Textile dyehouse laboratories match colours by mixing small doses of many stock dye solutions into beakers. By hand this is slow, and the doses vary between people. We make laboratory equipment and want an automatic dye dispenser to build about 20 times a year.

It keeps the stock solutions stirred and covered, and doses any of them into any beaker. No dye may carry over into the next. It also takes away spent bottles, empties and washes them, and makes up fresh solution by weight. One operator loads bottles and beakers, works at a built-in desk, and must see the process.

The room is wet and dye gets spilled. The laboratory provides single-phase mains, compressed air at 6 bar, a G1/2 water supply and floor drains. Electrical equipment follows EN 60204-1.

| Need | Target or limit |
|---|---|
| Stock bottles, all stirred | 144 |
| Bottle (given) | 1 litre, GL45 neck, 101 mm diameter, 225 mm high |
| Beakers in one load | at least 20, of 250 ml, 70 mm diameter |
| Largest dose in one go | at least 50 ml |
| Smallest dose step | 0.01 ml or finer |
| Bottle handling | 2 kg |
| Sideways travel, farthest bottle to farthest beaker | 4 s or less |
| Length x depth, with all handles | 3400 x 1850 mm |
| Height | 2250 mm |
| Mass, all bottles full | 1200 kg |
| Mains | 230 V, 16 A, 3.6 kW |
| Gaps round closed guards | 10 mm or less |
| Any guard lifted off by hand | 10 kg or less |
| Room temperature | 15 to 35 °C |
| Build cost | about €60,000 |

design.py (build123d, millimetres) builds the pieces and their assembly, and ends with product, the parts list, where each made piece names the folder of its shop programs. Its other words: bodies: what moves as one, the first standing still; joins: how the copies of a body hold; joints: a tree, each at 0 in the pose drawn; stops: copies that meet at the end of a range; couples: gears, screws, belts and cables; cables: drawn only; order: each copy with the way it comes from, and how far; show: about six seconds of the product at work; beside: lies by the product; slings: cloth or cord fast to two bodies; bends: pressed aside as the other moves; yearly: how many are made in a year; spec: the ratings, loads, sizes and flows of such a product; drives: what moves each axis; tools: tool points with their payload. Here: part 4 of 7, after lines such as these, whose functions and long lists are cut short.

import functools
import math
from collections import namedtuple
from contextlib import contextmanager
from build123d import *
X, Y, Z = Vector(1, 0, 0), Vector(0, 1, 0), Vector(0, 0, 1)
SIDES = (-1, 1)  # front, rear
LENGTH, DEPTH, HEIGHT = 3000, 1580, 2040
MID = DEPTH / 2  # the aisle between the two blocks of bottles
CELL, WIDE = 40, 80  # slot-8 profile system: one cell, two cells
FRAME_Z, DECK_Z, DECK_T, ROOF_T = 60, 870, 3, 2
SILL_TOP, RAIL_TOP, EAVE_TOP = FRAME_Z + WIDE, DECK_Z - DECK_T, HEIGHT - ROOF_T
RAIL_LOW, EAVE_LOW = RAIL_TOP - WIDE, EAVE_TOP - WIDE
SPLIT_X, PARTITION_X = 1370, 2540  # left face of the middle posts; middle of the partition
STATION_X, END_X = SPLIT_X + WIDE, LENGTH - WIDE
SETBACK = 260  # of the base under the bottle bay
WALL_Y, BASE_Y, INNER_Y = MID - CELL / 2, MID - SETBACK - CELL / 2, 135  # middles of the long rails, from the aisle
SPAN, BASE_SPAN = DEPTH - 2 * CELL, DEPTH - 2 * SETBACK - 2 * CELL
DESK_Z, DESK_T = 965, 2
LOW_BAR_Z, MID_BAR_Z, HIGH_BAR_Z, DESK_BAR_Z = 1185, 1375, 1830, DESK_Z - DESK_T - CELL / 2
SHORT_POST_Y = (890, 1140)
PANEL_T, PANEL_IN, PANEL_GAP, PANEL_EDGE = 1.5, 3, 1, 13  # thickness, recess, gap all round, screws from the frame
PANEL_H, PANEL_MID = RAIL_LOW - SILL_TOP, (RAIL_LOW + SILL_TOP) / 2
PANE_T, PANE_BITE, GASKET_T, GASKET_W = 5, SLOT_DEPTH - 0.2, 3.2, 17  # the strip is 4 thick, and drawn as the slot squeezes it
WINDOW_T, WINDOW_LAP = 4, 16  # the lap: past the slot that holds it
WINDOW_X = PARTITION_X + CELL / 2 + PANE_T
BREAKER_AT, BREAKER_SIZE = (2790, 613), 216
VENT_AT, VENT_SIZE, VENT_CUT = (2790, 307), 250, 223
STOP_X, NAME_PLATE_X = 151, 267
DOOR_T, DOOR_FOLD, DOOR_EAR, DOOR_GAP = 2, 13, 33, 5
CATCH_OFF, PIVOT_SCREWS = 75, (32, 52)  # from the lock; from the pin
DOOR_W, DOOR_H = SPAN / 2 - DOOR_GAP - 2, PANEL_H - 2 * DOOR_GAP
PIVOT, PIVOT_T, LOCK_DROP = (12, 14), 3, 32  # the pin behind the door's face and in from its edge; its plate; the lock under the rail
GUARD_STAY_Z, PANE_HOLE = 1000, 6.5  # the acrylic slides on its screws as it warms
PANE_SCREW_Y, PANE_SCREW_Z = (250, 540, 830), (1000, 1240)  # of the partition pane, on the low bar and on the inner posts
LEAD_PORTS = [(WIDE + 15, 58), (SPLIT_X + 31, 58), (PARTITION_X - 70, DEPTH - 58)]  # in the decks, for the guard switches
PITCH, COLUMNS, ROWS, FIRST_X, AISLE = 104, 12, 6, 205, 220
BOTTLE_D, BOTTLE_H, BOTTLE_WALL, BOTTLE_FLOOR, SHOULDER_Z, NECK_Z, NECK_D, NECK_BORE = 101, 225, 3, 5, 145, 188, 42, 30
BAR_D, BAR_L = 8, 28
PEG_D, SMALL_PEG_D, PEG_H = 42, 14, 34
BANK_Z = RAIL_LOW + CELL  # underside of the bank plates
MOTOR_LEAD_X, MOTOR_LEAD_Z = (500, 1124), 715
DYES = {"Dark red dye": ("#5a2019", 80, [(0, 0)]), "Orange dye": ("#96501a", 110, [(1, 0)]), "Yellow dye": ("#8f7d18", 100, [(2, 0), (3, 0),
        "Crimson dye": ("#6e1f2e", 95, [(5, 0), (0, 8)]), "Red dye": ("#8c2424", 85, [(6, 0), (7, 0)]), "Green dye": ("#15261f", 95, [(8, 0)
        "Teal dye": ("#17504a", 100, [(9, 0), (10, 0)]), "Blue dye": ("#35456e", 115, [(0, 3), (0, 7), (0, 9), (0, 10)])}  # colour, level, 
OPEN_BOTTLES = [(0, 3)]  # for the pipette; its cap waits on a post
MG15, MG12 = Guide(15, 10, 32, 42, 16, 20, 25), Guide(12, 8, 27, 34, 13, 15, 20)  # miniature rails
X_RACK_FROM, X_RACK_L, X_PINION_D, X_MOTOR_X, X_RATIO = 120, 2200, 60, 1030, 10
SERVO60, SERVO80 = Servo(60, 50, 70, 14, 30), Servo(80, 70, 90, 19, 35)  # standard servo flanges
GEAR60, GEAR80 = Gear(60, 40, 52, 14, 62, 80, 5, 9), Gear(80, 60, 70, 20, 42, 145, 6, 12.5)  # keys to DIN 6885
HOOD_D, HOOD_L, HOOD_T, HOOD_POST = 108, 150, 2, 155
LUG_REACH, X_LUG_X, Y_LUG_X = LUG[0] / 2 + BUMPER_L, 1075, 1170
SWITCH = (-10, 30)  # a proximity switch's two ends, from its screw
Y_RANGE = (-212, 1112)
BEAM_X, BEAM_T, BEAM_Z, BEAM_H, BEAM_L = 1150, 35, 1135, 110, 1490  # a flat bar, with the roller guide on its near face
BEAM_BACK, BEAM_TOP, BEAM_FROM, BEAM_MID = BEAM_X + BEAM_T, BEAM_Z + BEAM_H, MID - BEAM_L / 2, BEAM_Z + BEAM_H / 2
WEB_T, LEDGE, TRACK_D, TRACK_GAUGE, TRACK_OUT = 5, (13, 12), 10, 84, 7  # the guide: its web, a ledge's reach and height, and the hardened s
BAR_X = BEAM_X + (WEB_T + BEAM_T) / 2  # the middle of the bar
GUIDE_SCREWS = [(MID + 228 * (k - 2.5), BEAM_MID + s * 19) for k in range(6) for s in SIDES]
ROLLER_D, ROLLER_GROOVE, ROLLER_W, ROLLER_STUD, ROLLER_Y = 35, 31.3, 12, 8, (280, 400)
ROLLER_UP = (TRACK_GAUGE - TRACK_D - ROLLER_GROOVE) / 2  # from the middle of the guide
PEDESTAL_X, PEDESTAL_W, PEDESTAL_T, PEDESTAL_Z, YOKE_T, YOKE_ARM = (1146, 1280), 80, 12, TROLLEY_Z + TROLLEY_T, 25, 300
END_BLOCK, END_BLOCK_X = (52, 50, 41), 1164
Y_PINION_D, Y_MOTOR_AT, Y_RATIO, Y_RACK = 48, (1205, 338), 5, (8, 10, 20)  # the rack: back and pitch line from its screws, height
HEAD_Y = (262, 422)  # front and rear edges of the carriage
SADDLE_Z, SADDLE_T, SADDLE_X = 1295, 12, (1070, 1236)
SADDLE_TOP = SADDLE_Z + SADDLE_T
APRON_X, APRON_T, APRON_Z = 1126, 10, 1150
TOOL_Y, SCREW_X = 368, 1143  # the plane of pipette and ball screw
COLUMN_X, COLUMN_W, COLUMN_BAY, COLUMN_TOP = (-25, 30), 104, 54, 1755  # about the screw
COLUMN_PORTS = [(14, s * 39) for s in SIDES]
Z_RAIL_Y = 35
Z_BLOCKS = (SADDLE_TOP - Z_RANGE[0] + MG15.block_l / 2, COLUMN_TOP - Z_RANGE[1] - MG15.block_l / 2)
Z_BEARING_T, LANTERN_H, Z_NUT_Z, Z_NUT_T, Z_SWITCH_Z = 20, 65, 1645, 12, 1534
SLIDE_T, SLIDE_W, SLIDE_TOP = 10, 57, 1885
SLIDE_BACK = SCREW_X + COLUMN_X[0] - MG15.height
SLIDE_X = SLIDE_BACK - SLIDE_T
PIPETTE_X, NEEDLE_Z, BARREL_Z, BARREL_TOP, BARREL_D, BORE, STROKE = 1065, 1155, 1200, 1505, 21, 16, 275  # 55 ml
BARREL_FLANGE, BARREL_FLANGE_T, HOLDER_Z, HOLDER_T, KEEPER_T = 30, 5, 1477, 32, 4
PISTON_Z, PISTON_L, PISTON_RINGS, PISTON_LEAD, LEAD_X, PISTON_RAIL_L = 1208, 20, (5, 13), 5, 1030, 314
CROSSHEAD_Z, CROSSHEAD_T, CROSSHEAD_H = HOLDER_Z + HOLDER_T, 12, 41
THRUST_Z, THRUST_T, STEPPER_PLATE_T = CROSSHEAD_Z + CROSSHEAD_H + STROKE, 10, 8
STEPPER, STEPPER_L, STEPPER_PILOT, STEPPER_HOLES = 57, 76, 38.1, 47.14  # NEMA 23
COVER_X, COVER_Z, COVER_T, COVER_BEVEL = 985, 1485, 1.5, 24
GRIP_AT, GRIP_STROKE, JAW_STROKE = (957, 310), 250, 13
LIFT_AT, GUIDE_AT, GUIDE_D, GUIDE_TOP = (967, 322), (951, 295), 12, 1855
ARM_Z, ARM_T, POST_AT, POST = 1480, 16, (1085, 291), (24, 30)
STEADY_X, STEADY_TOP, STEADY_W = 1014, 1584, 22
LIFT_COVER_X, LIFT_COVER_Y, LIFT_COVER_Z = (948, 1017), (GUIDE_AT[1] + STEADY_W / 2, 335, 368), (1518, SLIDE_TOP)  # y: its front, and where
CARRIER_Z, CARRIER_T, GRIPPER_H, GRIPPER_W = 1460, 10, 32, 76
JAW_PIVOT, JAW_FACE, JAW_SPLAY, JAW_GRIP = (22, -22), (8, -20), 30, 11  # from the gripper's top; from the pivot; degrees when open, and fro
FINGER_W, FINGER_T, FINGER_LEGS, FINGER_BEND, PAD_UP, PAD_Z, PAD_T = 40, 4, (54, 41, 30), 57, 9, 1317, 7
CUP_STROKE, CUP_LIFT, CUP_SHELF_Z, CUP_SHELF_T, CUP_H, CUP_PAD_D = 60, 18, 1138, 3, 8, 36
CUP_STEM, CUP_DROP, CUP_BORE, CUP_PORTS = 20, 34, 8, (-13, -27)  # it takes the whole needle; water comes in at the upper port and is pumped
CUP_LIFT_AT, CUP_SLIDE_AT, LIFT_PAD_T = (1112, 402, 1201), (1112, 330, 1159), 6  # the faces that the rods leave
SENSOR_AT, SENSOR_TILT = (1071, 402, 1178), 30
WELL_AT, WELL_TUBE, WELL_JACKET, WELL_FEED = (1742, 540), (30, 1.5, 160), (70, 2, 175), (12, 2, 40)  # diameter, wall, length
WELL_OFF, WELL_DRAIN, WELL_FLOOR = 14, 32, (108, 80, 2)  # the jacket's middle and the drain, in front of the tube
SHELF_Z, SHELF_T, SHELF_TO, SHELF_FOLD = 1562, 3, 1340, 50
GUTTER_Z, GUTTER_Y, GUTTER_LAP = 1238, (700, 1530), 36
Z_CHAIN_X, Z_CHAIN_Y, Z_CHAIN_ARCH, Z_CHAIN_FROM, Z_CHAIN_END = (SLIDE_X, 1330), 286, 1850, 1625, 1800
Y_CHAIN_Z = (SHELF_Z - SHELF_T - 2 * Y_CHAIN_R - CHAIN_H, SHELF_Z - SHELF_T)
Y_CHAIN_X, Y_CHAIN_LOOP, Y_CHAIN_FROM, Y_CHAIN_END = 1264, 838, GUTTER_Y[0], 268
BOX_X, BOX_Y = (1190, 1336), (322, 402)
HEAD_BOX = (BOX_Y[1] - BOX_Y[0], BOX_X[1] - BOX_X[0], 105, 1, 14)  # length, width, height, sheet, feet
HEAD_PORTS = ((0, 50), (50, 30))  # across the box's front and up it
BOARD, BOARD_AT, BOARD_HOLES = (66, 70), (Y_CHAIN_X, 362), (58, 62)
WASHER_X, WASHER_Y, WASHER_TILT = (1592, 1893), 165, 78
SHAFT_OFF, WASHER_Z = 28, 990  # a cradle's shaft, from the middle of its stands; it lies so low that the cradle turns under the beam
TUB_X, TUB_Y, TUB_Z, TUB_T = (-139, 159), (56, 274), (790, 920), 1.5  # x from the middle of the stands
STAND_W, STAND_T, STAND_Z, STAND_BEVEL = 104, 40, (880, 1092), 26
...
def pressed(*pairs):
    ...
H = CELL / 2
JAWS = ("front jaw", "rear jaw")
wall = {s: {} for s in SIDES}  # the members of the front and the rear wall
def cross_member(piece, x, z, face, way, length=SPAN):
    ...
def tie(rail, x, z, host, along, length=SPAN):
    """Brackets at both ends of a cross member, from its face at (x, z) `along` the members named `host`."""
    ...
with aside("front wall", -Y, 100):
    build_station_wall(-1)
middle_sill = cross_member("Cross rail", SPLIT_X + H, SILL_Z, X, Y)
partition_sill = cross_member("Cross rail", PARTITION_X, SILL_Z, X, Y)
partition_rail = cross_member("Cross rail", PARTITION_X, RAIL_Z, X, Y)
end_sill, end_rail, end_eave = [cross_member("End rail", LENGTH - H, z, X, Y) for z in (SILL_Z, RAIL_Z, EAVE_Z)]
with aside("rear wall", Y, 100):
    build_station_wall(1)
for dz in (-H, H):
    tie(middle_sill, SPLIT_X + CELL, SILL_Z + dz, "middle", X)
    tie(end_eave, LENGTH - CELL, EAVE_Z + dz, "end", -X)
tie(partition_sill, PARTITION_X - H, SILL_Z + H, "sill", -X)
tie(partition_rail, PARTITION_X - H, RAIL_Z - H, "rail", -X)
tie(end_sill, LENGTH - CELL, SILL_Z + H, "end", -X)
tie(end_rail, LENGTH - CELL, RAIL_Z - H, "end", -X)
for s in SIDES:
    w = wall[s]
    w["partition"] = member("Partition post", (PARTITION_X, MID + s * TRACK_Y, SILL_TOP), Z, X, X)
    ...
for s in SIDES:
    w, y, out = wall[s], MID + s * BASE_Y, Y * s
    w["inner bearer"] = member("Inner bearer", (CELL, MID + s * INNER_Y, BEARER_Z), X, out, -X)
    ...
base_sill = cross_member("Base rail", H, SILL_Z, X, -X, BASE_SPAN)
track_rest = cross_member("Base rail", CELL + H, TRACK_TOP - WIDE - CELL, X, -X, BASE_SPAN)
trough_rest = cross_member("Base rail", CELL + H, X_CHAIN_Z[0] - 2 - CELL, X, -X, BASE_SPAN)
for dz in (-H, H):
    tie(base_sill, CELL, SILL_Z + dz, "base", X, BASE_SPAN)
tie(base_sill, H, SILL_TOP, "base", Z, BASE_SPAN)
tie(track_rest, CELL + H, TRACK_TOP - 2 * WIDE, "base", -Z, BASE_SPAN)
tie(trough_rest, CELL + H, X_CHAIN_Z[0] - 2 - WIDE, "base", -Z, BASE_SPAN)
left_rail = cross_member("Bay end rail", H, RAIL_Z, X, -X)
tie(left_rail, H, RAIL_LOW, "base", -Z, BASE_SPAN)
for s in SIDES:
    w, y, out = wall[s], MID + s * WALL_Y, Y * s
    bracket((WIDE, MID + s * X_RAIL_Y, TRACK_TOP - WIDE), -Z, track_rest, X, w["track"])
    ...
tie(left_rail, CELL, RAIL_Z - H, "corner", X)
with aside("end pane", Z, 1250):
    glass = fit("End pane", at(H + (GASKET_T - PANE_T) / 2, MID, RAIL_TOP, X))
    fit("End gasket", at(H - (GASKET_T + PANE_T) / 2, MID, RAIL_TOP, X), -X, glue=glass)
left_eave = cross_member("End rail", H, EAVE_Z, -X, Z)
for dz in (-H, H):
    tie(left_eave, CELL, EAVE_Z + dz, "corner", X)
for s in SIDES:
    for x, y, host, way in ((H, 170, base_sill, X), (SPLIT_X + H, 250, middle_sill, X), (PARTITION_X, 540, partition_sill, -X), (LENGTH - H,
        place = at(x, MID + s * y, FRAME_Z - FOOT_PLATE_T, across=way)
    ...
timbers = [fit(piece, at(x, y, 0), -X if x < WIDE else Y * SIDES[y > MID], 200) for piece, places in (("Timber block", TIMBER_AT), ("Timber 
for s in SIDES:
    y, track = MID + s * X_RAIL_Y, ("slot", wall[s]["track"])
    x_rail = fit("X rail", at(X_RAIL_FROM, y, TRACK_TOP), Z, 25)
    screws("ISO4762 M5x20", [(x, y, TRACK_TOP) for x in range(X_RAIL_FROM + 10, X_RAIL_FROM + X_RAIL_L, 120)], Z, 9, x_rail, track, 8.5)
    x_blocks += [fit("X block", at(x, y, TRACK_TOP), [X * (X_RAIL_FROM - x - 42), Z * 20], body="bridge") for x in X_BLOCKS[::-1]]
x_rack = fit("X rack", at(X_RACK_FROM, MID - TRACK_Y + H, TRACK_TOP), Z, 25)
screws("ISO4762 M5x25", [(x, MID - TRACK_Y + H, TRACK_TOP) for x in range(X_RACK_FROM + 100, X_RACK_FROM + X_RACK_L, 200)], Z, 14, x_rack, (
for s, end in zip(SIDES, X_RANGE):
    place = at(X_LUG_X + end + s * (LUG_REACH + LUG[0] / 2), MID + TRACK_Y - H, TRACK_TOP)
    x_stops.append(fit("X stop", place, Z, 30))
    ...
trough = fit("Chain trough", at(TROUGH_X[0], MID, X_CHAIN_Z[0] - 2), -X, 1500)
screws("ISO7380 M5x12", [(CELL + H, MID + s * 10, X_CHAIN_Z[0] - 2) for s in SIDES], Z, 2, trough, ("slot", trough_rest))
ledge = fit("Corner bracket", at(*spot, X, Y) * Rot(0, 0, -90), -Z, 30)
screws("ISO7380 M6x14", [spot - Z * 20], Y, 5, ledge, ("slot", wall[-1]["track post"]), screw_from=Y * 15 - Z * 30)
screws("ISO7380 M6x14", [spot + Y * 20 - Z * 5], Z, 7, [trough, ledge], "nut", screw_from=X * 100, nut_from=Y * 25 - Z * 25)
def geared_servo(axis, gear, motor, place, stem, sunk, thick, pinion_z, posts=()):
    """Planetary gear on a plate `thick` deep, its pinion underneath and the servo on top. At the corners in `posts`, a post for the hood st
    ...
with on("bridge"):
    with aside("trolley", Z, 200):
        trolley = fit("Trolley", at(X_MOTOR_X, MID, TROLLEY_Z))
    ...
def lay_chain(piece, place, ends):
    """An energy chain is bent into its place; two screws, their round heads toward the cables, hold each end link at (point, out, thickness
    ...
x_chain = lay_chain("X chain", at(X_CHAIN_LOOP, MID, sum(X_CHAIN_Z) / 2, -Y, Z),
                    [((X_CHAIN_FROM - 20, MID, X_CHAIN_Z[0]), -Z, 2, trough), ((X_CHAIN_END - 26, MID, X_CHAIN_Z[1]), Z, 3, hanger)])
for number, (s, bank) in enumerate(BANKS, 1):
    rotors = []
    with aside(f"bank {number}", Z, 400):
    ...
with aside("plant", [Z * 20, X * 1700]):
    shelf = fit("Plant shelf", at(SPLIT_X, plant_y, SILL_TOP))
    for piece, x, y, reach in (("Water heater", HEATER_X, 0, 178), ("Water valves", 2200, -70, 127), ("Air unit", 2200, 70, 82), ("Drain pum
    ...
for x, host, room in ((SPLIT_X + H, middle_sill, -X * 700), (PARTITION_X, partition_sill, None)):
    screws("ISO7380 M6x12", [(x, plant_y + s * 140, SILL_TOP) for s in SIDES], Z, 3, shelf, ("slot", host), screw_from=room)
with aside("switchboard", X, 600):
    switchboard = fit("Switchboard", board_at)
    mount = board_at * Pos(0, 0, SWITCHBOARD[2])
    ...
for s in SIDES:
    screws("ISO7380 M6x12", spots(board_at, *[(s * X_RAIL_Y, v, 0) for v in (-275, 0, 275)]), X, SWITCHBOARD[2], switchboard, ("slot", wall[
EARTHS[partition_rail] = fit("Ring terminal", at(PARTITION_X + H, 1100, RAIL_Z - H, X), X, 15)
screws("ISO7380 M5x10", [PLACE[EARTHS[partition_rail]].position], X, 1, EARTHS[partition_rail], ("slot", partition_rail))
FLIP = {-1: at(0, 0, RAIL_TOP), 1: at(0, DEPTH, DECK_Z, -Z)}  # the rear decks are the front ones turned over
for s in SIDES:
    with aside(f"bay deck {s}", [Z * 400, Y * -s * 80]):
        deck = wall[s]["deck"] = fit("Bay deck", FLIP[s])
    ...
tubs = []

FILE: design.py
with aside("washer deck", [Z * 200, Y * 80]):
    washer_deck = fit("Washer deck", FLIP[-1])
    for x in WASHER_X:
        with aside(f"tub {x}", Z, 140):  # TIG welds
            place = at(x, WASHER_Y, TUB_Z[0])
            tubs.append(fit("Tub", place, weld=washer_deck))
            fit("Tub end", [at(x + dx, WASHER_Y, TUB_Z[0], X) for dx in (TUB_X[0], TUB_X[1] - TUB_T)], Z, 140, weld=tubs[-1])
            fit("Drain stub", place * Pos(*DRAIN_AT, -40), -Z, weld=tubs[-1])
            fit("Washer jet", place * Pos(SHAFT_OFF, 0), Z, weld=tubs[-1])
        fit("Jet tee", place * Pos(SHAFT_OFF, 0, -22), -Z, 20)  # screwed on with thread sealant
    well_at = at(*WELL_AT, DECK_Z)
    with aside("wash well", Z, 50):
        floor = fit("Well floor", well_at)
        fit("Well tube", well_at * Pos(0, 0, WELL_FLOOR[2]), Z, 20, weld=floor)
        fit("Well jacket", well_at * Pos(0, -WELL_OFF, WELL_FLOOR[2]), Z, 180, weld=floor)
        fit("Well feed", well_at * Pos(0, 0, -WELL_FEED[2]), -Z, 20, weld=floor)
        fit("Drain stub", well_at * Pos(0, -WELL_DRAIN, -40), -Z, 50, weld=floor)
    screws("ISO7380 M4x10", spots(well_at, *[(s * 45, -WELL_OFF, -DECK_T) for s in SIDES]), Z, WELL_FLOOR[2] + DECK_T, [floor, washer_deck], "nut")
    screw_pegs("Peg", park_pegs(), DECK_Z, washer_deck)
    screw_pegs("Cap post", CAP_POST_AT, DECK_Z, washer_deck)
    grommets(40, DECK_T, [(x, DECK_PORT_Y, DECK_Z) for x in (*WASHER_X, HOOD_PORT_X)], Z)
    earth_stud(washer_deck, (WASHER_X[1] + 110, 420, RAIL_TOP), -Z, DECK_T, Y)
    with aside("scale", -Z, 100):
        shelf = fit("Scale shelf", at(*WEIGH_AT, RAIL_TOP, -Z))
        fit("Scale", at(*WEIGH_AT, DECK_Z - SCALE[2] - 10), rests=shelf)
    screws("ISO7380 M5x12", [(WEIGH_AT[0] + x, WEIGH_AT[1] + y, RAIL_TOP - 2) for x, y in grid(100, SCALE[1] + 44)], Z, DECK_T + 2, [washer_deck, shelf], "nut")
beaker_deck = fit("Beaker deck", FLIP[1], [Z * 200, Y * -80])
lead_ports(beaker_deck, LEAD_PORTS[2:])
for s, deck in zip(SIDES, (washer_deck, beaker_deck)):
    screws("ISO7380 M5x12", [(x, MID + s * WALL_Y, RAIL_TOP) for x in spread(STATION_X + 40, PARTITION_X - 60, 3)], Z, DECK_T, deck, ("slot", wall[s]["rail"]))
    screws("ISO7380 M5x12", [(PARTITION_X, MID + s * y, RAIL_TOP) for y in (200, 600)], Z, DECK_T, deck, ("slot", partition_rail))

# ---- Washers
WASHERS = []
for number, (x, tub) in enumerate(zip(WASHER_X, tubs), 1):
    cradle, gap = f"cradle {number}", (TUB_Y[1] - TUB_Y[0]) / 2 - TUB_T - STAND_T
    swing = at(x + SHAFT_OFF, WASHER_Y, WASHER_Z) * Rot(0, -WASHER_TILT, 0)
    axes, flank = Plane(swing), BOTTLE_D / 2 + 2.5
    stands = {}
    with aside(f"washer {number}", Z, 200):
        with on(cradle):
            ring = fit("Cradle ring", swing * Pos(0, 0, -RING_SPAN[1]))
            cheeks = {s: fit("Cradle cheek", swing * at(0, s * flank, 0, Y * s, -X * s), axes.z_dir) for s in SIDES}
            for s, cheek in cheeks.items():
                screws("ISO4762 M4x50", spots(swing, *[(u, s * (flank + CHEEK_T / 2), -RING_SPAN[0]) for u in (-8, 8)]), -axes.z_dir, RING_SPAN[1] - RING_SPAN[0], ring, cheek)
            for z, turn in ((REST_Z, 0), (CLAMP_Z, 180)):  # the clamp pushes the bottle against the pad and the ring's wall
                place = swing * Pos(0, 0, z) * Rot(0, 0, turn)
                way = -Plane(place).x_dir
                strap = fit("Cradle strap", place, way, 90)
                for s, cheek in cheeks.items():
                    screws("ISO7380 M4x8", spots(swing, *[(u, s * (flank + CHEEK_T), z) for u in (-7, 7)]), Y * s, STRAP_T, strap, cheek)
                if turn:
                    clamp = fit_unit({"Clamp cylinder": None, "Clamp rod": f"clamp {number}"}, place * at(-STRAP_OUT, 0, 0, -X), way, 20)
                    screws("ISO7380 M4x8", spots(place, (-STRAP_OUT, -10, -10), (-STRAP_OUT, 10, 10)), -way, STRAP_T, strap, clamp[0])
                    stud_in("Bumper", 4, 6, *spots(place, (CLAMP_NOSE - STRAP_OUT, 0, 0)), -way, clamp[1])
                else:
                    magnet = fit("Bar magnet", place * at(STRAP_T - STRAP_OUT, 0, 0, X), -way, 20, glue=strap)  # keeps the stir bar in the upturned bottle
                    fit("Rest pad", PLACE[magnet] * Pos(0, 0, 5), -way, 20, glue=magnet)
            pin = fit("Cradle pin", at(x + SHAFT_OFF, WASHER_Y - gap, WASHER_Z, Y), -Y, 20)
            set_screw("ISO4026 M5x8", *spots(swing, (0, -flank - CHEEK_T / 2, 5.99)), axes.z_dir, cheeks[-1])
        for s in SIDES:
            place = at(x + SHAFT_OFF, WASHER_Y + s * gap, WASHER_Z, Y * s, -X * s)
            with aside(f"stand {number} {s}", Y * s, 30):
                stands[s] = fit("Washer stand" if s < 0 else "Motor stand", place)
                inner, outer = bearing("6001", place, -Y * s, 20, cradle, None)
                if s > 0:
                    gear_motor = [copy("Washer motor", place * Pos(0, 0, STAND_T)), copy("Washer motor shaft", swing * at(0, gap + STAND_T, 0, Y, Z), cradle)]
                    put(gear_motor, Y, 70)
                    screws("ISO4762 M4x40", spots(place, *[(u, v, STAND_T) for u, v in square_on(42)]), -Y, STAND_T - 8, stands[s], gear_motor[0], 8)
            pressed((outer, stands[s]), (inner, pin if s < 0 else gear_motor[1]))
        set_screw("ISO4026 M5x8", *spots(swing, (0, flank + CHEEK_T / 2, 5.99)), axes.z_dir, cheeks[1], 0.49)
    fascia = fit("Washer fascia", at(x, TUB_Y[0], DECK_Z), Z, 240)
    for s, through in zip(SIDES, ([fascia, tub], [tub])):
        points = [(x + u, WASHER_Y + s * (gap + STAND_T), STAND_Z[0] + 21 + v) for u, v in grid(76, 20)]
        screws("ISO7380 M5x16", points, Y * s, TUB_T * len(through), through, stands[s])
    cap = fit("Stand cap", at(x, WASHER_Y - gap - 7, STAND_Z[1] + 1.5))
    screws("ISO7380 M4x12", [(x + s * 42, WASHER_Y - gap - 7, STAND_Z[1]) for s in SIDES], Z, 3.5, [cap, fascia], stands[-1])
    heater = fit("Air heater", at(x, DRYER_Y[0] + 200, DECK_Z))
    screws("ISO7380 M3x8", [(x + s * 52, DRYER_Y[0] + 200 + s * 30, DECK_Z) for s in SIDES], Z, 4, heater, washer_deck)
    place = at(x, sum(DRYER_Y) / 2, DECK_Z)
    with aside(f"dryer {number}", Z, DRYER_H + 10):
        cover = fit("Dryer cover", place)
        end = fit("Dryer end", place, X, weld=cover)
        grommets(30, 1, spots(place, (*DRYER_PORT, DRYER_H)), Z)
    for s, name in zip(SIDES, (cover, end)):
        screws("ISO7380 M3x5", spots(place, *[(s * (DRYER_W / 2 + 8), v, 0) for v in (-120, 120)]), Z, 1, name, washer_deck)
    WASHERS.append((gear_motor, clamp, swing))

# ---- Solution maker and beaker table
hood_at = at(sum(WEIGH_HOOD_X) / 2, sum(WEIGH_HOOD_Y) / 2, DECK_Z)
with aside("solution maker", Z, 150):
    hood = fit("Weigh hood", hood_at)
    box_at = at(*VALVE_BOX_AT, DECK_Z + WEIGH_HOOD_H)
    grommets(40, 1.5, [(*VALVE_PORT, DECK_Z + WEIGH_HOOD_H)], Z)
    valves = fit("Dosing valves", box_at * Pos(0, 26))
    screws("ISO7380 M4x10", spots(PLACE[valves], (-46, 0, -1.5), (46, 0, -1.5)), Z, 5.5, [valves, hood], "nut")
    with aside("valve box", Z, 90):
        box = fit("Valve box", box_at)
        grommets(22, 1.5, spots(box_at, (36, 0, VALVE_BOX[2])), Z)
        slide_at = box_at * at(0, NOZZLE_SLIDE_Y - VALVE_BOX_AT[1], VALVE_BOX[2] + 8, Y, Z)
        nozzle_case, nozzle_rods = copy("Nozzle slide case", slide_at), copy("Nozzle slide rods", slide_at * Pos(0, 0, NOZZLE_STROKE), "nozzles")
        put([nozzle_case, nozzle_rods], Z, 30)
        screws("ISO7380 M3x8", spots(slide_at, *[(-8, s * 5.5, NOZZLE_CASE_L - 12) for s in SIDES]), -Z, 1.5, box, nozzle_case)
        with on("nozzles"):
            arm_at = box_at * Pos(0, NOZZLE_ARM_Y - VALVE_BOX_AT[1], VALVE_BOX[2] - 2)
            arm = fit("Nozzle arm", arm_at, -Y)
            screws("ISO7380 M3x6", spots(arm_at, (-5.5, 2, 8), (5.5, 2, 8)), -Y, 2, arm, nozzle_rods)
            fit("Water nozzle", [arm_at * Pos(0, -NOZZLE_REACH, NOZZLE_RISE + 2) * Rot(0, 0, 90 + 120 * k) * Pos(6.5, 0) for k in range(3)], Z, 20, weld=arm)
    screws("ISO7380 M4x8", spots(box_at, *[(u, v, -1.5) for u, v in grid(VALVE_BOX[0] + 15, 60)]), Z, 3, [box, hood], "nut")
screws("ISO7380 M3x5", spots(hood_at, *[(u, v, 0) for u, v in grid(WEIGH_HOOD_X[1] - WEIGH_HOOD_X[0] + 17, 360)]), Z, 1.5, hood, washer_deck)
table_at = at(sum(TABLE_X) / 2, sum(TABLE_Y) / 2, DECK_Z)
with aside("tray table", Z, 60):
    table = fit("Tray table", table_at)
    screw_pegs("Small peg", tray_pegs(), DECK_Z + TABLE_H, table)
screws("ISO7380 M3x6", spots(table_at, *[(u, v, 0) for u, v in grid(600, TABLE_Y[1] - TABLE_Y[0] + 24)]), Z, DECK_T, table, beaker_deck)

# ---- Bottles
STOCK = {(i, k): at(FIRST_X + PITCH * i, MID + s * (AISLE / 2 + PITCH * row), DECK_Z)
         for k, (s, row) in enumerate([(-1, r) for r in range(ROWS - 1, -1, -1)] + [(1, r) for r in range(ROWS)]) for i in range(COLUMNS)}
bottles = {key: copy("Bottle", place) for key, place in {**STOCK, "parked": at(*PARK_AT, DECK_Z)}.items()}
dyes = [copy(name, STOCK[key] * Pos(0, 0, BOTTLE_FLOOR)) for name, (_, _, keys) in DYES.items() for key in keys]
put([*bottles.values(), *dyes], Z, PEG_H + 10)
JOINS += [[name, washer_deck if key == "parked" else wall[-1 if key[1] < ROWS else 1]["deck"], "rests"] for key, name in bottles.items()]
for piece, z, keys, travel in (("Stir bar", BOTTLE_FLOOR + BAR_D / 2, STOCK, BOTTLE_H), ("Cap", BOTTLE_H, [key for key in bottles if key not in OPEN_BOTTLES], 15)):
    names = fit(piece, [PLACE[bottles[key]] * Pos(0, 0, z) for key in keys], Z, travel)
    JOINS += [[name, bottles[key], "rests"] for name, key in zip(names, keys)]
fit("Cap", PLACE["Cap post-1"] * Pos(0, 0, BOTTLE_H), Z, 15, rests="Cap post-1")  # the open bottle's

# ---- Motor hood
with on("bridge"):
    post_tops = [PLACE[name].position + Z * HOOD_POST for name in hood_posts]
    hood_top = post_tops[0].Z
    with aside("motor hood", Z, 160):
        lid = fit("Hood lid", at(X_MOTOR_X, MID, hood_top))
        fit("Motor hood", at(X_MOTOR_X, MID, hood_top - HOOD_L), -Z, weld=lid)
    screws("ISO7380 M6x10", post_tops, Z, HOOD_T, lid, hood_posts)

# ---- Head and beam
ROLLERS = []

with on("carriage"), aside("head and beam", Z, 250):
    screw_at = at(SCREW_X, TOOL_Y, SADDLE_TOP)
    saddle = fit("Saddle", screw_at * Pos(0, 0, -SADDLE_T))
    apron = fit("Apron", at(APRON_X, sum(HEAD_Y) / 2, APRON_Z, X), -Z)
    screws("ISO4762 M5x20", [(APRON_X + APRON_T / 2, y, SADDLE_Z) for y in (275, 300, 335, 392, 412)], Z, 6.5, saddle, apron, 5.5)
    for y in ROLLER_Y:
        for s in SIDES:
            z = BEAM_MID + s * ROLLER_UP
            ROLLERS.append(fit_unit({"Y roller stud": None, "Y roller": f"roller {len(ROLLERS) + 1}"}, at(BEAM_X - TRACK_OUT, y, z, -X), X, 30)[1])
            fit("Roller nut", at(APRON_X, y, z, -X), -X, 15)
    geared_servo("Y", GEAR60, SERVO60, at(*Y_MOTOR_AT, SADDLE_TOP, across=-X), saddle, 5.5, SADDLE_T, BEAM_TOP + 2 - SADDLE_TOP)
    z_low_inner, z_low_outer = bearing("6000", screw_at * Pos(0, 0, -BEARINGS["6000"][2]), Z, 20, "Z screw", None)
    column = fit("Column", screw_at)
    screws("ISO7380 M8x25", spots(screw_at, *[(x, y, 0) for x, y in COLUMN_PORTS]), -Z, 7, saddle, column, 5)
    lug_y = BEAM_FROM + END_BLOCK[1] - Y_RANGE[0] + LUG_REACH
    y_bumpers = stop_lug(at(Y_LUG_X, lug_y, SADDLE_Z, -Z, Y), saddle)
    for s in SIDES:  # an end block covers each for the last 26, where the carriage may only creep
        place = at(BEAM_BACK + 2, lug_y + s * 35, SADDLE_Z, -Z, Y * s)
        screws("ISO4762 M4x10", [place.position], -Z, 3.5, fit("Proximity switch", place, -Z, 20), saddle, 4.5)
    rail_x = SCREW_X + COLUMN_X[0]
    for s in SIDES:
        z_rail = fit("Z rail", at(rail_x, TOOL_Y + s * Z_RAIL_Y, SADDLE_TOP + 2, -X, Z), -X)
        screws("ISO4762 M3x10", [(rail_x, TOOL_Y + s * Z_RAIL_Y, SADDLE_TOP + z) for z in range(24, 440, 80)], -X, 5.5, z_rail, column, 4.5)
    z_blocks = fit("Z block", [at(rail_x, TOOL_Y + s * Z_RAIL_Y, Z_BLOCKS[0], -X, Z) for s in SIDES], Z, 200, "slide")
    with aside("Z screw", Z, 480):
        z_screw, z_nut = copy("Z ball screw", screw_at, "Z screw"), copy("Z ball nut", at(SCREW_X, TOOL_Y, Z_NUT_Z + Z_NUT_T), "slide")
        put([z_screw, z_nut], Z, 60)
        nut_bracket = fit("Nut bracket", at(SCREW_X, TOOL_Y, Z_NUT_Z), -Z, 380, "slide")
        screws("ISO4762 M5x20", spots(PLACE[z_nut], *[(x, y, 0) for x, y in square_on(38)]), Z, 10, z_nut, nut_bracket)
    z_blocks += fit("Z block", [at(rail_x, TOOL_Y + s * Z_RAIL_Y, Z_BLOCKS[1], -X, Z) for s in SIDES], Z, 100, "slide")
    block_at = at(SCREW_X, TOOL_Y, COLUMN_TOP)
    bearing_block = fit("Bearing block", block_at, Z, 70)
    pressed((z_low_inner, z_screw), (z_low_outer, saddle))
    for k in (2, 1):
        inner, outer = bearing("7001", block_at * Pos(0, 0, Z_BEARING_T - k * BEARINGS["6001"][2]), Z, 60, "Z screw", None)
        pressed((inner, z_screw), (outer, bearing_block))
    lantern_at = block_at * Pos(0, 0, Z_BEARING_T)
    fit("Z lock nut", lantern_at, Z, 40, "Z screw")
    lantern = fit("Lantern", lantern_at, Z, 40)
    screws("ISO4762 M8x100", spots(block_at, *[(x, y, 0) for x, y in COLUMN_PORTS]), Z, Z_BEARING_T + LANTERN_H, [lantern, bearing_block], column)
    z_coupling = fit("Z coupling", lantern_at * Pos(0, 0, 13), Z, 60, "Z screw", clamp=z_screw)
    flange = lantern_at * at(0, 0, LANTERN_H, across=-Y)
    z_motor = fit_unit({"Z motor": None, "Z motor rotor": "Z screw"}, flange, Z, 40)
    screws("ISO4762 M5x20", spots(flange, *[(x, y, 0) for x, y in square_on(SERVO60.circle)]), Z, 8, z_motor[0], lantern)
    JOINS.append([z_coupling, z_motor[1], "clamp"])
    place = at(SLIDE_BACK + 1.5 + SWITCH[1], TOOL_Y - COLUMN_W / 2, Z_SWITCH_Z, -Y, -X)  # the slide covers it once the pipette is lower than it is in the rinse cup, and X and Y must wait
    screws("ISO4762 M4x10", [place.position], -Y, 3.5, fit("Proximity switch", place, -Y, 20), column, 4.5)

    with on("slide"), aside("slide", -X, 200):
        half = SLIDE_W / 2
        slide = fit("Slide plate", at(SLIDE_X, TOOL_Y, HOLDER_Z, X))
        holder = fit("Barrel holder", at(PIPETTE_X, TOOL_Y, HOLDER_Z), -X)
        screws("ISO4762 M5x16", [(SLIDE_X, TOOL_Y + u, HOLDER_Z + HOLDER_T / 2 + v) for u, v in grid(40, 14)], X, SLIDE_T - 5.5, slide, holder, 5.5)
        mouth = at(PIPETTE_X, TOOL_Y, BARREL_TOP)
        fit("Barrel cushion", mouth, -Z, 40)
        barrel = fit("Barrel", mouth, -Z, 40)
        fit("Barrel sleeve", mouth, -Z, 320)
        keeper = fit("Barrel keeper", at(PIPETTE_X, TOOL_Y, HOLDER_Z - KEEPER_T), -Z, 300)
        screws("ISO7380 M4x12", [(PIPETTE_X, TOOL_Y + s * 22.5, HOLDER_Z) for s in SIDES], -Z, KEEPER_T, keeper, holder)
        fit("Needle", at(PIPETTE_X, TOOL_Y, BARREL_Z), -Z, 20, press=barrel)  # wedged by its cone, and twisted off by hand
        lead_at = at(LEAD_X, TOOL_Y, BARREL_TOP)
        foot_inner, foot_outer = bearing("625", lead_at * Pos(0, 0, -BEARINGS["625"][2]), Z, 20, "piston screw", None)
        piston_rail = fit("Piston rail", at(SLIDE_X, TOOL_Y, CROSSHEAD_Z + 1, -X, Z), -X)
        screws("ISO4762 M3x10", spots(PLACE[piston_rail], *[(u, 0, 0) for u in range(7, PISTON_RAIL_L, 75)]), -X, 3.5, piston_rail, slide, 4.5)
        piston_block = fit("Piston block", at(SLIDE_X, TOOL_Y, CROSSHEAD_Z + CROSSHEAD_H - 17.5, -X, Z), Z, 320, "piston")
        place = at(SLIDE_X, TOOL_Y + 21, CROSSHEAD_Z + 12, -X, Z)  # the piston's home switch, which sees the rail block
        screws("ISO4762 M4x10", [place.position], -X, 3.5, fit("Proximity switch", place, -X, 3), slide, 4.5)
        with on("piston"):
            with aside("piston", Z, 320):
                fit("Piston", at(PIPETTE_X, TOOL_Y, PISTON_Z))
                for z in PISTON_RINGS:
                    fit("Piston ring", at(PIPETTE_X, TOOL_Y, PISTON_Z + z), Z * (1 if z > PISTON_L / 2 else -1), 12)
                piston_rod = fit("Piston rod", at(PIPETTE_X, TOOL_Y, PISTON_Z + PISTON_L), Z, 20)
            crosshead = fit("Crosshead", at(PIPETTE_X, TOOL_Y, CROSSHEAD_Z), Z)
            screws("ISO4762 M3x10", spots(PLACE[piston_block], *[(u, v, MG12.height) for u, v in grid(MG12.holes_l, MG12.holes_w)]), -X, 7, crosshead, piston_block)
            screws("ISO4762 M5x20", [(PIPETTE_X, TOOL_Y, CROSSHEAD_Z)], Z, CROSSHEAD_T, crosshead, piston_rod)
            piston_screw, piston_nut = copy("Piston screw", lead_at, "piston screw"), copy("Piston nut", at(LEAD_X, TOOL_Y, CROSSHEAD_Z + CROSSHEAD_T))
            put([piston_screw, piston_nut], Z, 40)
            screws("ISO4762 M3x10", spots(PLACE[piston_nut], (0, -10.5, 0), (0, 10.5, 0)), Z, 4, piston_nut, crosshead)
        thrust = fit("Thrust plate", at(PIPETTE_X, TOOL_Y, THRUST_Z), Z, 70)
        screws("ISO7380 M4x20", [(SLIDE_X, TOOL_Y + s * 20, THRUST_Z + THRUST_T / 2) for s in SIDES], X, SLIDE_T, slide, thrust)
        top = at(LEAD_X, TOOL_Y, THRUST_Z + THRUST_T)
        inner, outer = bearing("626", top * Pos(0, 0, -BEARINGS["626"][2]), Z, 40, "piston screw", None)
        pressed((foot_inner, piston_screw), (foot_outer, holder), (inner, piston_screw), (outer, thrust))
        screws("ISO4762 M3x8", spots(top, (0, -17, 0), (0, 17, 0)), Z, 2, fit("Bearing keeper", top, Z, 30), thrust)
        fit("Piston lock nut", top, Z, 30, "piston screw")
        piston_coupling = fit("Piston coupling", top * Pos(0, 0, 11), Z, 20, "piston screw", clamp=piston_screw)
        stepper_plate = fit("Stepper plate", at(PIPETTE_X, TOOL_Y, SLIDE_TOP - STEPPER_PLATE_T), Z, 20)
        screws("ISO7380 M4x20", [(SLIDE_X, TOOL_Y + s * 20, SLIDE_TOP - STEPPER_PLATE_T / 2) for s in SIDES], X, SLIDE_T, slide, stepper_plate)
        flange = at(LEAD_X, TOOL_Y, SLIDE_TOP)
        stepper = fit_unit({"Stepper": None, "Stepper rotor": "piston screw"}, flange, Z, 40)
        screws("ISO4762 M4x12", spots(flange, *[(x, y, 0) for x, y in grid(STEPPER_HOLES, STEPPER_HOLES)]), Z, 5, stepper[0], stepper_plate)
        JOINS.append([piston_coupling, stepper[1], "clamp"])
        chain_arm = fit("Chain arm", at(SLIDE_X - 3, Z_CHAIN_Y, Z_CHAIN_END, X), -X, 20)
        screws("ISO4762 M4x10", [(SLIDE_X, TOOL_Y - 46, Z_CHAIN_END + z) for z in (9, 27)], -X, 3, chain_arm, slide)
    with on("slide"):
        for name in z_blocks:
            screws("ISO4762 M3x10", spots(PLACE[name], *[(u, v, MG15.height) for u, v in grid(MG15.holes_l, MG15.holes_w)]), -X, SLIDE_T - 3.5, slide, name, 3.5)
        screws("ISO4762 M5x16", [(SLIDE_BACK, TOOL_Y + s * 18, Z_NUT_Z + Z_NUT_T / 2) for s in SIDES], -X, SLIDE_T - 5.5, slide, nut_bracket, 5.5)
        for s, piece in ((1, "Cover side"), (-1, "Black cover")):
            cover = fit(piece, at(PIPETTE_X, TOOL_Y, COVER_Z), -X, 130)
            for z, name in ((COVER_Z + 10, holder), (THRUST_Z + THRUST_T / 2, thrust)):
                screws("ISO7380 M3x8", [(PIPETTE_X - 18, TOOL_Y + s * half, z)], Y * s, COVER_T, cover, name)

    post = fit("Gripper post", at(*POST_AT, SADDLE_TOP), -Y)
    screws("ISO4762 M5x25", spots(PLACE[post], (0, -8, 0), (0, 8, 0)), -Z, SADDLE_T, saddle, post)
    with aside("gripper arm", -Y, 80):
        arm = fit("Gripper arm", at(*GRIP_AT, ARM_Z))
        steady = fit("Rod steady", at(STEADY_X, GUIDE_AT[1] + STEADY_W / 2, ARM_Z + ARM_T, -Y))
        screws("ISO4762 M4x25", [(STEADY_X + s * 5.5, GUIDE_AT[1], ARM_Z + ARM_T) for s in SIDES], -Z, ARM_T, arm, steady)
        fit("Guide bush", at(*GUIDE_AT, ARM_Z), Z, 20, press=arm)
        fit("Guide bush", at(*GUIDE_AT, STEADY_TOP - 18), Z, 30, press=steady)
        lift = fit_unit({"Lift cylinder": None, "Lift rod": "gripper"}, at(*LIFT_AT, ARM_Z + ARM_T), Z, 40)
        fit("Rod nut", at(*LIFT_AT, CARRIER_Z + CARRIER_T), -Z, 20, "gripper")
        cover = fit("Lift cover", at(*GRIP_AT, LIFT_COVER_Z[0]), Z, 400)
        screws("ISO7380 M4x10", [(STEADY_X - 5, LIFT_COVER_Y[0], LIFT_COVER_Z[0] + 12), (STEADY_X - 26, LIFT_COVER_Y[0], STEADY_TOP - 12)], Y, COVER_T, cover, steady)
    screws("ISO4762 M5x25", [(POST_AT[0], POST_AT[1] + s * 8, ARM_Z) for s in SIDES], Z, ARM_T, arm, post)
    with on("gripper"), aside("gripper", -Z, 400):
        carrier_at = at(*GRIP_AT, CARRIER_Z)
        carrier = fit("Gripper carrier", carrier_at)
        screws("ISO4762 M5x16", [(*GUIDE_AT, CARRIER_Z + CARRIER_T)], -Z, CARRIER_T - 5.5, carrier, fit("Guide rod", at(*GUIDE_AT, CARRIER_Z + CARRIER_T)), 5.5)
        turns = [carrier_at * Rot(0, 0, 90 - 90 * s) * Pos(0, *JAW_PIVOT) * Rot(JAW_SPLAY, 0, 0) for s in SIDES]
        gripper, jaws = copy("Gripper", carrier_at), [copy("Gripper jaw", turn, body) for turn, body in zip(turns, JAWS)]
        put([gripper, *jaws], -Z, 20)
        screws("ISO4762 M4x16", spots(carrier_at, *[(u, v, 0) for u, v in grid(20, 64)]), Z, CARRIER_T, carrier, gripper)
        suction_cup = fit("Suction cup", carrier_at * Pos(0, 0, -GRIPPER_H), -Z, 20)
        for s, turn, jaw in zip(SIDES, turns, jaws):
            with on(BODY[jaw]):
                out = Plane(turn).y_dir
                with aside(f"finger {s}", out, 20):
                    finger = fit("Finger", turn * Pos(0, *JAW_FACE))
                    pad_at = PLACE[finger] * FINGER_TIP * Pos(0, 0, PAD_UP)
                    back = Plane(pad_at).y_dir
                    screws("ISO7380 M3x12", spots(pad_at, (-15, 0, 0), (15, 0, 0)), back, FINGER_T, finger, fit("Finger pad", pad_at, -back, 20))
                screws("ISO4762 M4x12", spots(PLACE[finger], (-8, 0, -8), (8, 0, -8)), out, FINGER_T, finger, jaw)

    with aside("rinse cup", [-X * 8, -Z * 140]):
        lift_at, slide_at = at(*CUP_LIFT_AT), at(*CUP_SLIDE_AT, Y)
        cup_lift = fit_unit({"Cup lift case": None, "Cup lift rods": "cup lift"}, lift_at, Z, 20)
        cup_slide = fit_unit({"Cup slide case": "cup lift", "Cup slide rods": "cup"}, slide_at, -Z, 20)
        screws("ISO4762 M3x35", spots(lift_at, *[(s * 4, 11, -CUP_LIFT - 8) for s in SIDES]), -Z, 29.5, cup_slide[0], cup_lift[1], 2.5)
        with on("cup"):
            cup_at = at(PIPETTE_X, TOOL_Y - CUP_STROKE, CUP_SHELF_Z)
            with aside("drip tray", -Y, 100):
                drip_tray = fit("Drip tray", cup_at)
                rinse_cup = fit("Rinse cup", cup_at, Z, 40, weld=drip_tray)
                fit("Cup pad", cup_at * Pos(0, 0, CUP_H), Z, 10, glue=rinse_cup)
            for z in CUP_PORTS:  # for the hoses' fittings
                note_hole(rinse_cup, "tap", 5, *spots(cup_at, (CUP_STEM / 2, 0, z)), -X, 4)
            screws("ISO7380 M3x8", spots(slide_at, *[(s * 4, 4, -CUP_STROKE - 8) for s in SIDES]), -Y, CUP_SHELF_T, drip_tray, cup_slide[1])
        lift_pad = fit("Lift pad", lift_at * at(8, 0, 43, X), X, 20)
    screws("ISO4762 M3x25", spots(lift_at, (8 + LIFT_PAD_T, -5.5, 40), (8 + LIFT_PAD_T, 5.5, 50)), -X, 13.5 + LIFT_PAD_T, [cup_lift[0], lift_pad], apron, 2.5)
    with aside("needle sensor", Y, 30):
        sensor_bracket = fit("Sensor bracket", at(*SENSOR_AT))
        place = at(*SENSOR_AT, -X, Y.rotate(Axis.X, SENSOR_TILT))
        sensor = fit("Needle sensor", place, -X, 20)
        screws("ISO4762 M3x16", spots(place, (-8, 5, -2), (8, 5, -2)), -X, 13, [sensor, sensor_bracket], "nut")
    screws("ISO7380 M4x10", [(APRON_X + APRON_T / 2, HEAD_Y[1], SENSOR_AT[2] + s * 8) for s in SIDES], Y, 2, sensor_bracket, apron)

    shelf_x = SCREW_X + COLUMN_X[1]
    with aside("chain shelf", X, 60):
        chain_shelf = fit("Chain shelf", at(shelf_x, TOOL_Y, SHELF_Z))
        chain_post = fit("Chain post", at(Z_CHAIN_X[1] + 3, Z_CHAIN_Y, SHELF_Z), Z, 20)
        screws("ISO7380 M4x10", [(Z_CHAIN_X[1] - 20, Z_CHAIN_Y + s * 10, SHELF_Z - SHELF_T) for s in SIDES], Z, 3 + SHELF_T, [chain_post, chain_shelf], "nut")
        terminal = fit("Head valves", at(BOX_X[0] + 21, BOARD_AT[1], SHELF_Z, across=Y), Z, 20)
        screws("ISO7380 M4x12", spots(PLACE[terminal], (-15, 0, 0), (15, 0, 0)), -Z, SHELF_T, chain_shelf, terminal)
        board_feet = [Vector(BOARD_AT[0] + u, BOARD_AT[1] + v, SHELF_Z) for u, v in grid(*BOARD_HOLES)]
        spacers = fit("Board spacer", [at(*p) for p in board_feet], Z, 20)
        for p, spacer in zip(board_feet, spacers):
            screws("ISO7380 M3x8", [p], -Z, SHELF_T, chain_shelf, spacer)
    screws("ISO7380 M5x10", [(shelf_x, TOOL_Y + u, SHELF_Z - 28 + v) for u, v in grid(72, 24)], X, SHELF_T, chain_shelf, column)

    with on("bridge"):
        with aside("beam", Y, HEAD_Y[1]):  # the rollers run in between its guide's two shafts
            beam_at = at(BEAM_X, BEAM_FROM + BEAM_L, BEAM_Z, -Y)
            beam, y_guide = fit("Beam", beam_at), fit("Y guide", beam_at, -X)
            screws("ISO10642 M5x16", [(BEAM_X + WEB_T, y, z) for y, z in GUIDE_SCREWS], -X, WEB_T, y_guide, beam)
            rack_x, rack_y = Y_MOTOR_AT[0] - Y_PINION_D / 2 - Y_RACK[1], BEAM_FROM + END_BLOCK[1]
            y_rack = fit("Y rack", at(rack_x, rack_y, BEAM_TOP, across=Y))
            screws("ISO4762 M4x25", [(rack_x, y, BEAM_TOP) for y in spread(rack_y + 30, DEPTH - rack_y - 30, 8)], Z, 15, y_rack, beam, Y_RACK[2] - 15)
            yoke = fit("Yoke", at(BEAM_X, MID, BEAM_Z - YOKE_T), -Z)
            screws("ISO4762 M6x30", [(BAR_X, MID + y, BEAM_Z) for y in (-130, -60, 0, 60, 130)], -Z, 18, yoke, beam, 7)
        y_stops = fit("End block", [at(END_BLOCK_X, MID + s * (BEAM_L - END_BLOCK[1]) / 2, BEAM_TOP) for s in SIDES])
        for name in y_stops:
            screws("ISO4762 M5x45", spots(PLACE[name], *[(BAR_X - END_BLOCK_X, s * 12, 0) for s in SIDES]), Z, 34, name, beam, END_BLOCK[2] - 34)
with on("bridge"):
    for s, side in zip(SIDES, pedestal_sides):
        screws("ISO4762 M6x30", [(x, MID + s * (PEDESTAL_W - PEDESTAL_T) / 2, BEAM_Z - YOKE_T) for x in spread(sum(PEDESTAL_X) / 2, sum(PEDESTAL_X) / 2 + 48, 3)], Z, 18, yoke, side, 7)
    gutter = fit("Chain gutter", at(BEAM_BACK, GUTTER_Y[0], GUTTER_Z), X, 40)
    screws("ISO7380 M5x12", [(BEAM_BACK, y, GUTTER_Z - 20) for y in spread(GUTTER_Y[0] + 25, GUTTER_Y[1] - 25, 4)], X, 2, gutter, beam)
y_chain = lay_chain("Y chain", at(Y_CHAIN_X, Y_CHAIN_LOOP, sum(Y_CHAIN_Z) / 2, X, -Z),
                    [((Y_CHAIN_X, Y_CHAIN_FROM + 20, Y_CHAIN_Z[0]), -Z, 2, gutter), ((Y_CHAIN_X, Y_CHAIN_END + 5.5, Y_CHAIN_Z[1]), Z, SHELF_T, chain_shelf)])
z_chain = lay_chain("Z chain", at(sum(Z_CHAIN_X) / 2, Z_CHAIN_Y, Z_CHAIN_ARCH, -Y),
                    [((Z_CHAIN_X[1], Z_CHAIN_Y, Z_CHAIN_FROM + 20), X, 3, chain_post), ((Z_CHAIN_X[0], Z_CHAIN_Y, Z_CHAIN_END + 20), -X, 3, chain_arm)])
with on("carriage"):
    board = fit("Head board", at(*BOARD_AT, SHELF_Z + 15), Z, 20)
    for p, spacer in zip(board_feet, spacers):
        screws("ISO7380 M3x6", [p + Z * 15], Z, 1.6, board, spacer)
    box_at = at(sum(BOX_X) / 2, sum(BOX_Y) / 2, SHELF_Z, across=Y)
    with aside("head box", Z, 70):
        head_box = fit("Head box", box_at)
        end = fit("Head box end", box_at, Y, weld=head_box)
        grommets(30, 1, spots(box_at, *[(-HEAD_BOX[0] / 2, u, v) for u, v in HEAD_PORTS]), -Y)
    for s, name in zip(SIDES, (head_box, end)):
        screws("ISO7380 M4x10", spots(box_at, *[(s * (HEAD_BOX[0] / 2 + 8), v, -SHELF_T) for v in (-55, 55)]), Z, 1 + SHELF_T, [name, chain_shelf], "nut")

# ---- Partition and desk
with aside("partition", X, 100):
    desk_bar = cross_member("Cross bar", PARTITION_X, DESK_BAR_Z, X, X)
    short_posts = [member("Short post", (PARTITION_X, y, DESK_BAR_Z + H), Z, X, Z) for y in SHORT_POST_Y]
    low_bar = cross_member("Cross bar", PARTITION_X, LOW_BAR_Z, X, Z)
    for name in short_posts:
        bolt_end(name, 0, desk_bar, CELL, (0,))
        bolt_end(name, LOW_BAR_Z - DESK_BAR_Z - CELL, low_bar, CELL, (0,))
mid_bar = cross_member("Tie bar", PARTITION_X, MID_BAR_Z, X, X)
for bar, z in ((low_bar, LOW_BAR_Z), (mid_bar, MID_BAR_Z)):
    tie(bar, PARTITION_X, z - H, "inner", -Z)
for s in SIDES:
    strap_joint((PARTITION_X + H, MID + s * WALL_Y, DESK_BAR_Z), X, -Y * s, wall[s]["inner"], desk_bar)
with aside("partition panel", X, 60):
    middle = (SHORT_POST_Y[0] + DEPTH - CELL) / 2
    partition_panel = fit("Partition panel", at(PARTITION_X + H, middle, DESK_Z, X))
    place = at(PARTITION_X + H, sum(SHORT_POST_Y) / 2 - 6, DESK_Z + 98, -X)
    screws("ISO7380 M4x10", spots(place, (-35, 0, 0), (35, 0, 0)), X, PANEL_T, partition_panel, fit("Scale terminal", place, -X, 20))
screws("ISO7380 M5x12", [(PARTITION_X + H, middle + y, LOW_BAR_Z) for y in (-280, 0, 280)], X, PANEL_T, partition_panel, ("slot", low_bar))
screws("ISO7380 M5x12", [(PARTITION_X + H, SHORT_POST_Y[1], DESK_Z + 110)], X, PANEL_T, partition_panel, ("slot", short_posts[1]))
with aside("desk", X, 500):
    desk = fit("Desk", at(PARTITION_X, MID, DESK_Z))
    grommets(40, DESK_T, [(DESK_PORT, y, DESK_Z) for y in DESK_PORT_Y], Z)
    buttons = [at(LENGTH - 2, y, (DESK_Z + RAIL_TOP) / 2, X) for y in BUTTON_Y]
    fit("Push button", buttons, X, 50)
    fit("Button nut", [place * Pos(0, 0, -DESK_T) for place in buttons], -X, 50)

for ys, room in (((120, 600), X * 40), ((1015, 1460), -X * 40)):
    screws("ISO7380 M5x12", [(PARTITION_X, y, DESK_Z - DESK_T) for y in ys], Z, DESK_T, desk, ("slot", desk_bar), screw_from=room)
partition_pane = fit("Partition pane", at(PARTITION_X + H, 0, DESK_Z, X), [X * 2, -Y * DEPTH])
for host, points in ((wall[-1]["inner"], [(MID - WALL_Y, z) for z in PANE_SCREW_Z]), (wall[1]["inner"], [(MID + WALL_Y, PANE_SCREW_Z[1])]), (low_bar, [(y, LOW_BAR_Z) for y in PANE_SCREW_Y])):
    screws("ISO7380 M5x12", [(PARTITION_X + H, y, z) for y, z in points], X, PANE_T, partition_pane, ("slot", host), wide=PANE_HOLE)
for piece, x, y in (("Scale", *DESK_SCALE_AT), ("Screen", *SCREEN_AT), ("Keyboard", LENGTH - 110, SCREEN_AT[1]), ("Mouse", LENGTH - 110, SCREEN_AT[1] + 310)):
    fit(piece, at(x, y, DESK_Z), X, 500, rests=desk)
for y in WEDGE_Y:
    with aside(f"desk stand {y}", X, 500):
        place = at(PARTITION_X + H + 10, y + WEDGE_W, DESK_Z, -Y)
        ramp = fit("Desk ramp", place)
        for way, depth in ((Y, 0), (-Y, WEDGE_W - 2)):
            fit("Desk cheek", place * Pos(0, 0, depth), way, 20, weld=ramp, rests=desk)
window = fit("Slanted window", at(WINDOW_X, MID, MID_BAR_Z), X, 500)
WINDOW_SCREWS = spread(MID - 660, MID + 660, 4)
screws("ISO7380 M5x16", [(PARTITION_X + H, y, MID_BAR_Z) for y in WINDOW_SCREWS], X, WINDOW_T + PANE_T, window, ("slot", mid_bar), wide=PANE_HOLE)
for y in WINDOW_SCREWS:  # they pass through the partition pane too
    note_hole(partition_pane, "clear", PANE_HOLE, Vector(WINDOW_X, y, MID_BAR_Z), -X, PANE_T)
high_bar = cross_member("Tie bar", LENGTH - H, HIGH_BAR_Z, X, X)
tie(high_bar, LENGTH - H, HIGH_BAR_Z - H, "end", -Z)
screws("ISO7380 M5x12", [(LENGTH - CELL, y, HIGH_BAR_Z) for y in WINDOW_SCREWS], -X, WINDOW_T, window, ("slot", high_bar), wide=PANE_HOLE)

# ---- Beakers
for x, y in TRAYS:
    with aside(f"tray {x} {y}", Z, 40):
        floor = fit("Tray floor", at(x, y, DECK_Z + TABLE_H), rests=table)
        tray_at = at(x, y, DECK_Z + TABLE_H + 1.5)
        fit("Tray top", tray_at, weld=floor)
        fit("Tray handle", [tray_at * at(s * HANDLE_LEGS[0] / 2, 0, 0, across=Y) for s in SIDES], Z, 70, weld=floor)
        fit("Beaker", [tray_at * Pos(u, v) for u, v in beaker_places()], Z, 70, rests=floor)

# ---- Doors, on hidden pivots; they open with a key only
DOORS = []
for s, name in zip(SIDES, ("front", "rear")):
    edge = MID + s * (SPAN / 2 - DOOR_GAP)
    catch = fit("Door catch", at(LENGTH - H, edge - s * (DOOR_W / 2 + CATCH_OFF), RAIL_LOW), -Z, 20)
    screws("ISO4762 M4x20", spots(PLACE[catch], (0, -15, 0), (0, 15, 0)), -Z, 12, catch, ("slot", end_rail), 20)
    pivot, lock_at, plates = Vector(LENGTH - PIVOT[0], edge - s * PIVOT[1], 0), at(LENGTH, edge - s * DOOR_W / 2, RAIL_LOW - LOCK_DROP, X), []
    with on(f"{name} door"), aside(f"{name} door", X, 60):
        door = fit("Door", at(LENGTH, edge - s * DOOR_W / 2, PANEL_MID, -X, -Y))
        earth_stud(door, (LENGTH - DOOR_T, edge - s * DOOR_W / 2, 600), -X, DOOR_T, Y * s)
        lock = fit_unit({"Lock body": None, "Lock spindle": f"{name} lock"}, lock_at, X, 30)
        fit("Lock ring", lock_at * Pos(0, 0, -DOOR_T), -X, 30)
        for z, up, host in ((SILL_TOP, Z, end_sill), (RAIL_LOW, -Z, end_rail)):
            place = at(*(pivot + Z * z), up)
            fit("Pivot bush", place * Pos(0, 0, PIVOT_T), -up, 12, press=door)
            plates.append((fit("Left pivot" if s * up.Z < 0 else "Right pivot", place, -up, 15, "frame"), z, up, host))
    for plate, z, up, host in plates:
        screws("ISO10642 M5x12", [(LENGTH - H, pivot.Y - s * v, z) for v in PIVOT_SCREWS], up, PIVOT_T, plate, ("slot", host), screw_from=-X * 80, clear=10)
    cam = fit("Lock cam", lock_at * Pos(0, 0, -19), [-X * 4, -Z * 60, -X * 120], body=f"{name} lock")
    screws("ISO7380 M5x8", [PLACE[cam].position], -X, 0, cam, lock[1], screw_from=-X * 110)
    DOORS.append((door, catch, lock, pivot, s))

# ---- Lower panels
for s in SIDES:
    w, out, y = wall[s], Y * s, MID + s * WALL_Y
    with aside(f"station panel {s}", out, 120):
        panel = fit("Front panel" if s < 0 else "Rear panel", panel_at(((STATION_X + END_X) / 2, y + s * H, SILL_TOP), out))
        for piece, (x, z), holes, t in (("Breaker box", BREAKER_AT, BREAKER_SIZE - 26, 14), ("Filter fan", VENT_AT, VENT_SIZE - 14, 8)) if s < 0 else ():
            place = at(x, PANEL_IN, z, out)
            unit = fit_unit({piece: None, **({"Breaker lid": None} if t > 8 else {})}, place, out, 100)[0]
            screws(f"ISO7380 M4x{20 if t > 8 else 16}", spots(place, *[(u, v, -PANEL_T) for u, v in grid(holes, holes)]), out, t + PANEL_T, [unit, panel], "nut")
        if s < 0:
            earth_stud(panel, (BREAKER_AT[0] - 150, PANEL_IN + PANEL_T, BREAKER_AT[1]), Y, PANEL_T, -Z)
            front_panel = panel
    xs = spread(STATION_X + PANEL_EDGE, END_X - PANEL_EDGE, 6)
    screw_panel(panel, out, [(w["sill"], Z, [(x, y, SILL_TOP) for x in xs]), (w["rail"], -Z, [(x, y, RAIL_LOW) for x in xs]),
                             (w["middle"], X, [(STATION_X, y, PANEL_MID)]), (w["end"], -X, [(END_X, y, PANEL_MID)])])
    y, xs = MID + s * BASE_Y, spread(WIDE + PANEL_EDGE, SPLIT_X - PANEL_EDGE - 10, 4)
    with aside(f"bay panel {s}", out, 30):
        panel = fit("Bay panel", panel_at(((WIDE + SPLIT_X) / 2, y + s * H, SILL_TOP), out, s > 0))
        grommets(22, PANEL_T, [(x, y + s * (H - PANEL_IN), MOTOR_LEAD_Z) for x in MOTOR_LEAD_X], out)
    screw_panel(panel, out, [(w["bay sill"], Z, [(x, y, SILL_TOP) for x in xs]), (w["outer bearer"], -Z, [(x, y, BANK_Z - WIDE) for x in (xs[0], 720, xs[-1])]),
                             (w["base"], X, [(WIDE, y, PANEL_MID)])])
    y = MID + s * (MID - (SETBACK + CELL) / 2)
    panel = fit("Step panel", panel_at((SPLIT_X, y, SILL_TOP), -X, s > 0), -X, 30)
    screw_panel(panel, -X, [(middle_sill, Z, [(SPLIT_X + H, y + s * -80, SILL_TOP)]), (w["middle"], -out, [(SPLIT_X + H, MID + s * SPAN / 2, z) for z in (SILL_TOP + 60, RAIL_LOW - 180)])])
ys = spread(MID - BASE_SPAN / 2 + 120, MID + BASE_SPAN / 2 - 120, 3)
screw_panel(fit("End panel", panel_at((0, MID, SILL_TOP), -X), -X, 30), -X,
            [(base_sill, Z, [(H, y, SILL_TOP) for y in ys]), (left_rail, -Z, [(H, y, RAIL_LOW) for y in ys]),
             *[(wall[s]["base"], -Y * s, [(H, MID + s * BASE_SPAN / 2, PANEL_MID)]) for s in SIDES]])
with aside("stop box", -Z, 30):
    stop_box = fit_unit({"Stop box": None, "Stop button": None}, at(STOP_X, 4, RAIL_LOW - 36, -Y), -Y, 20)[0]
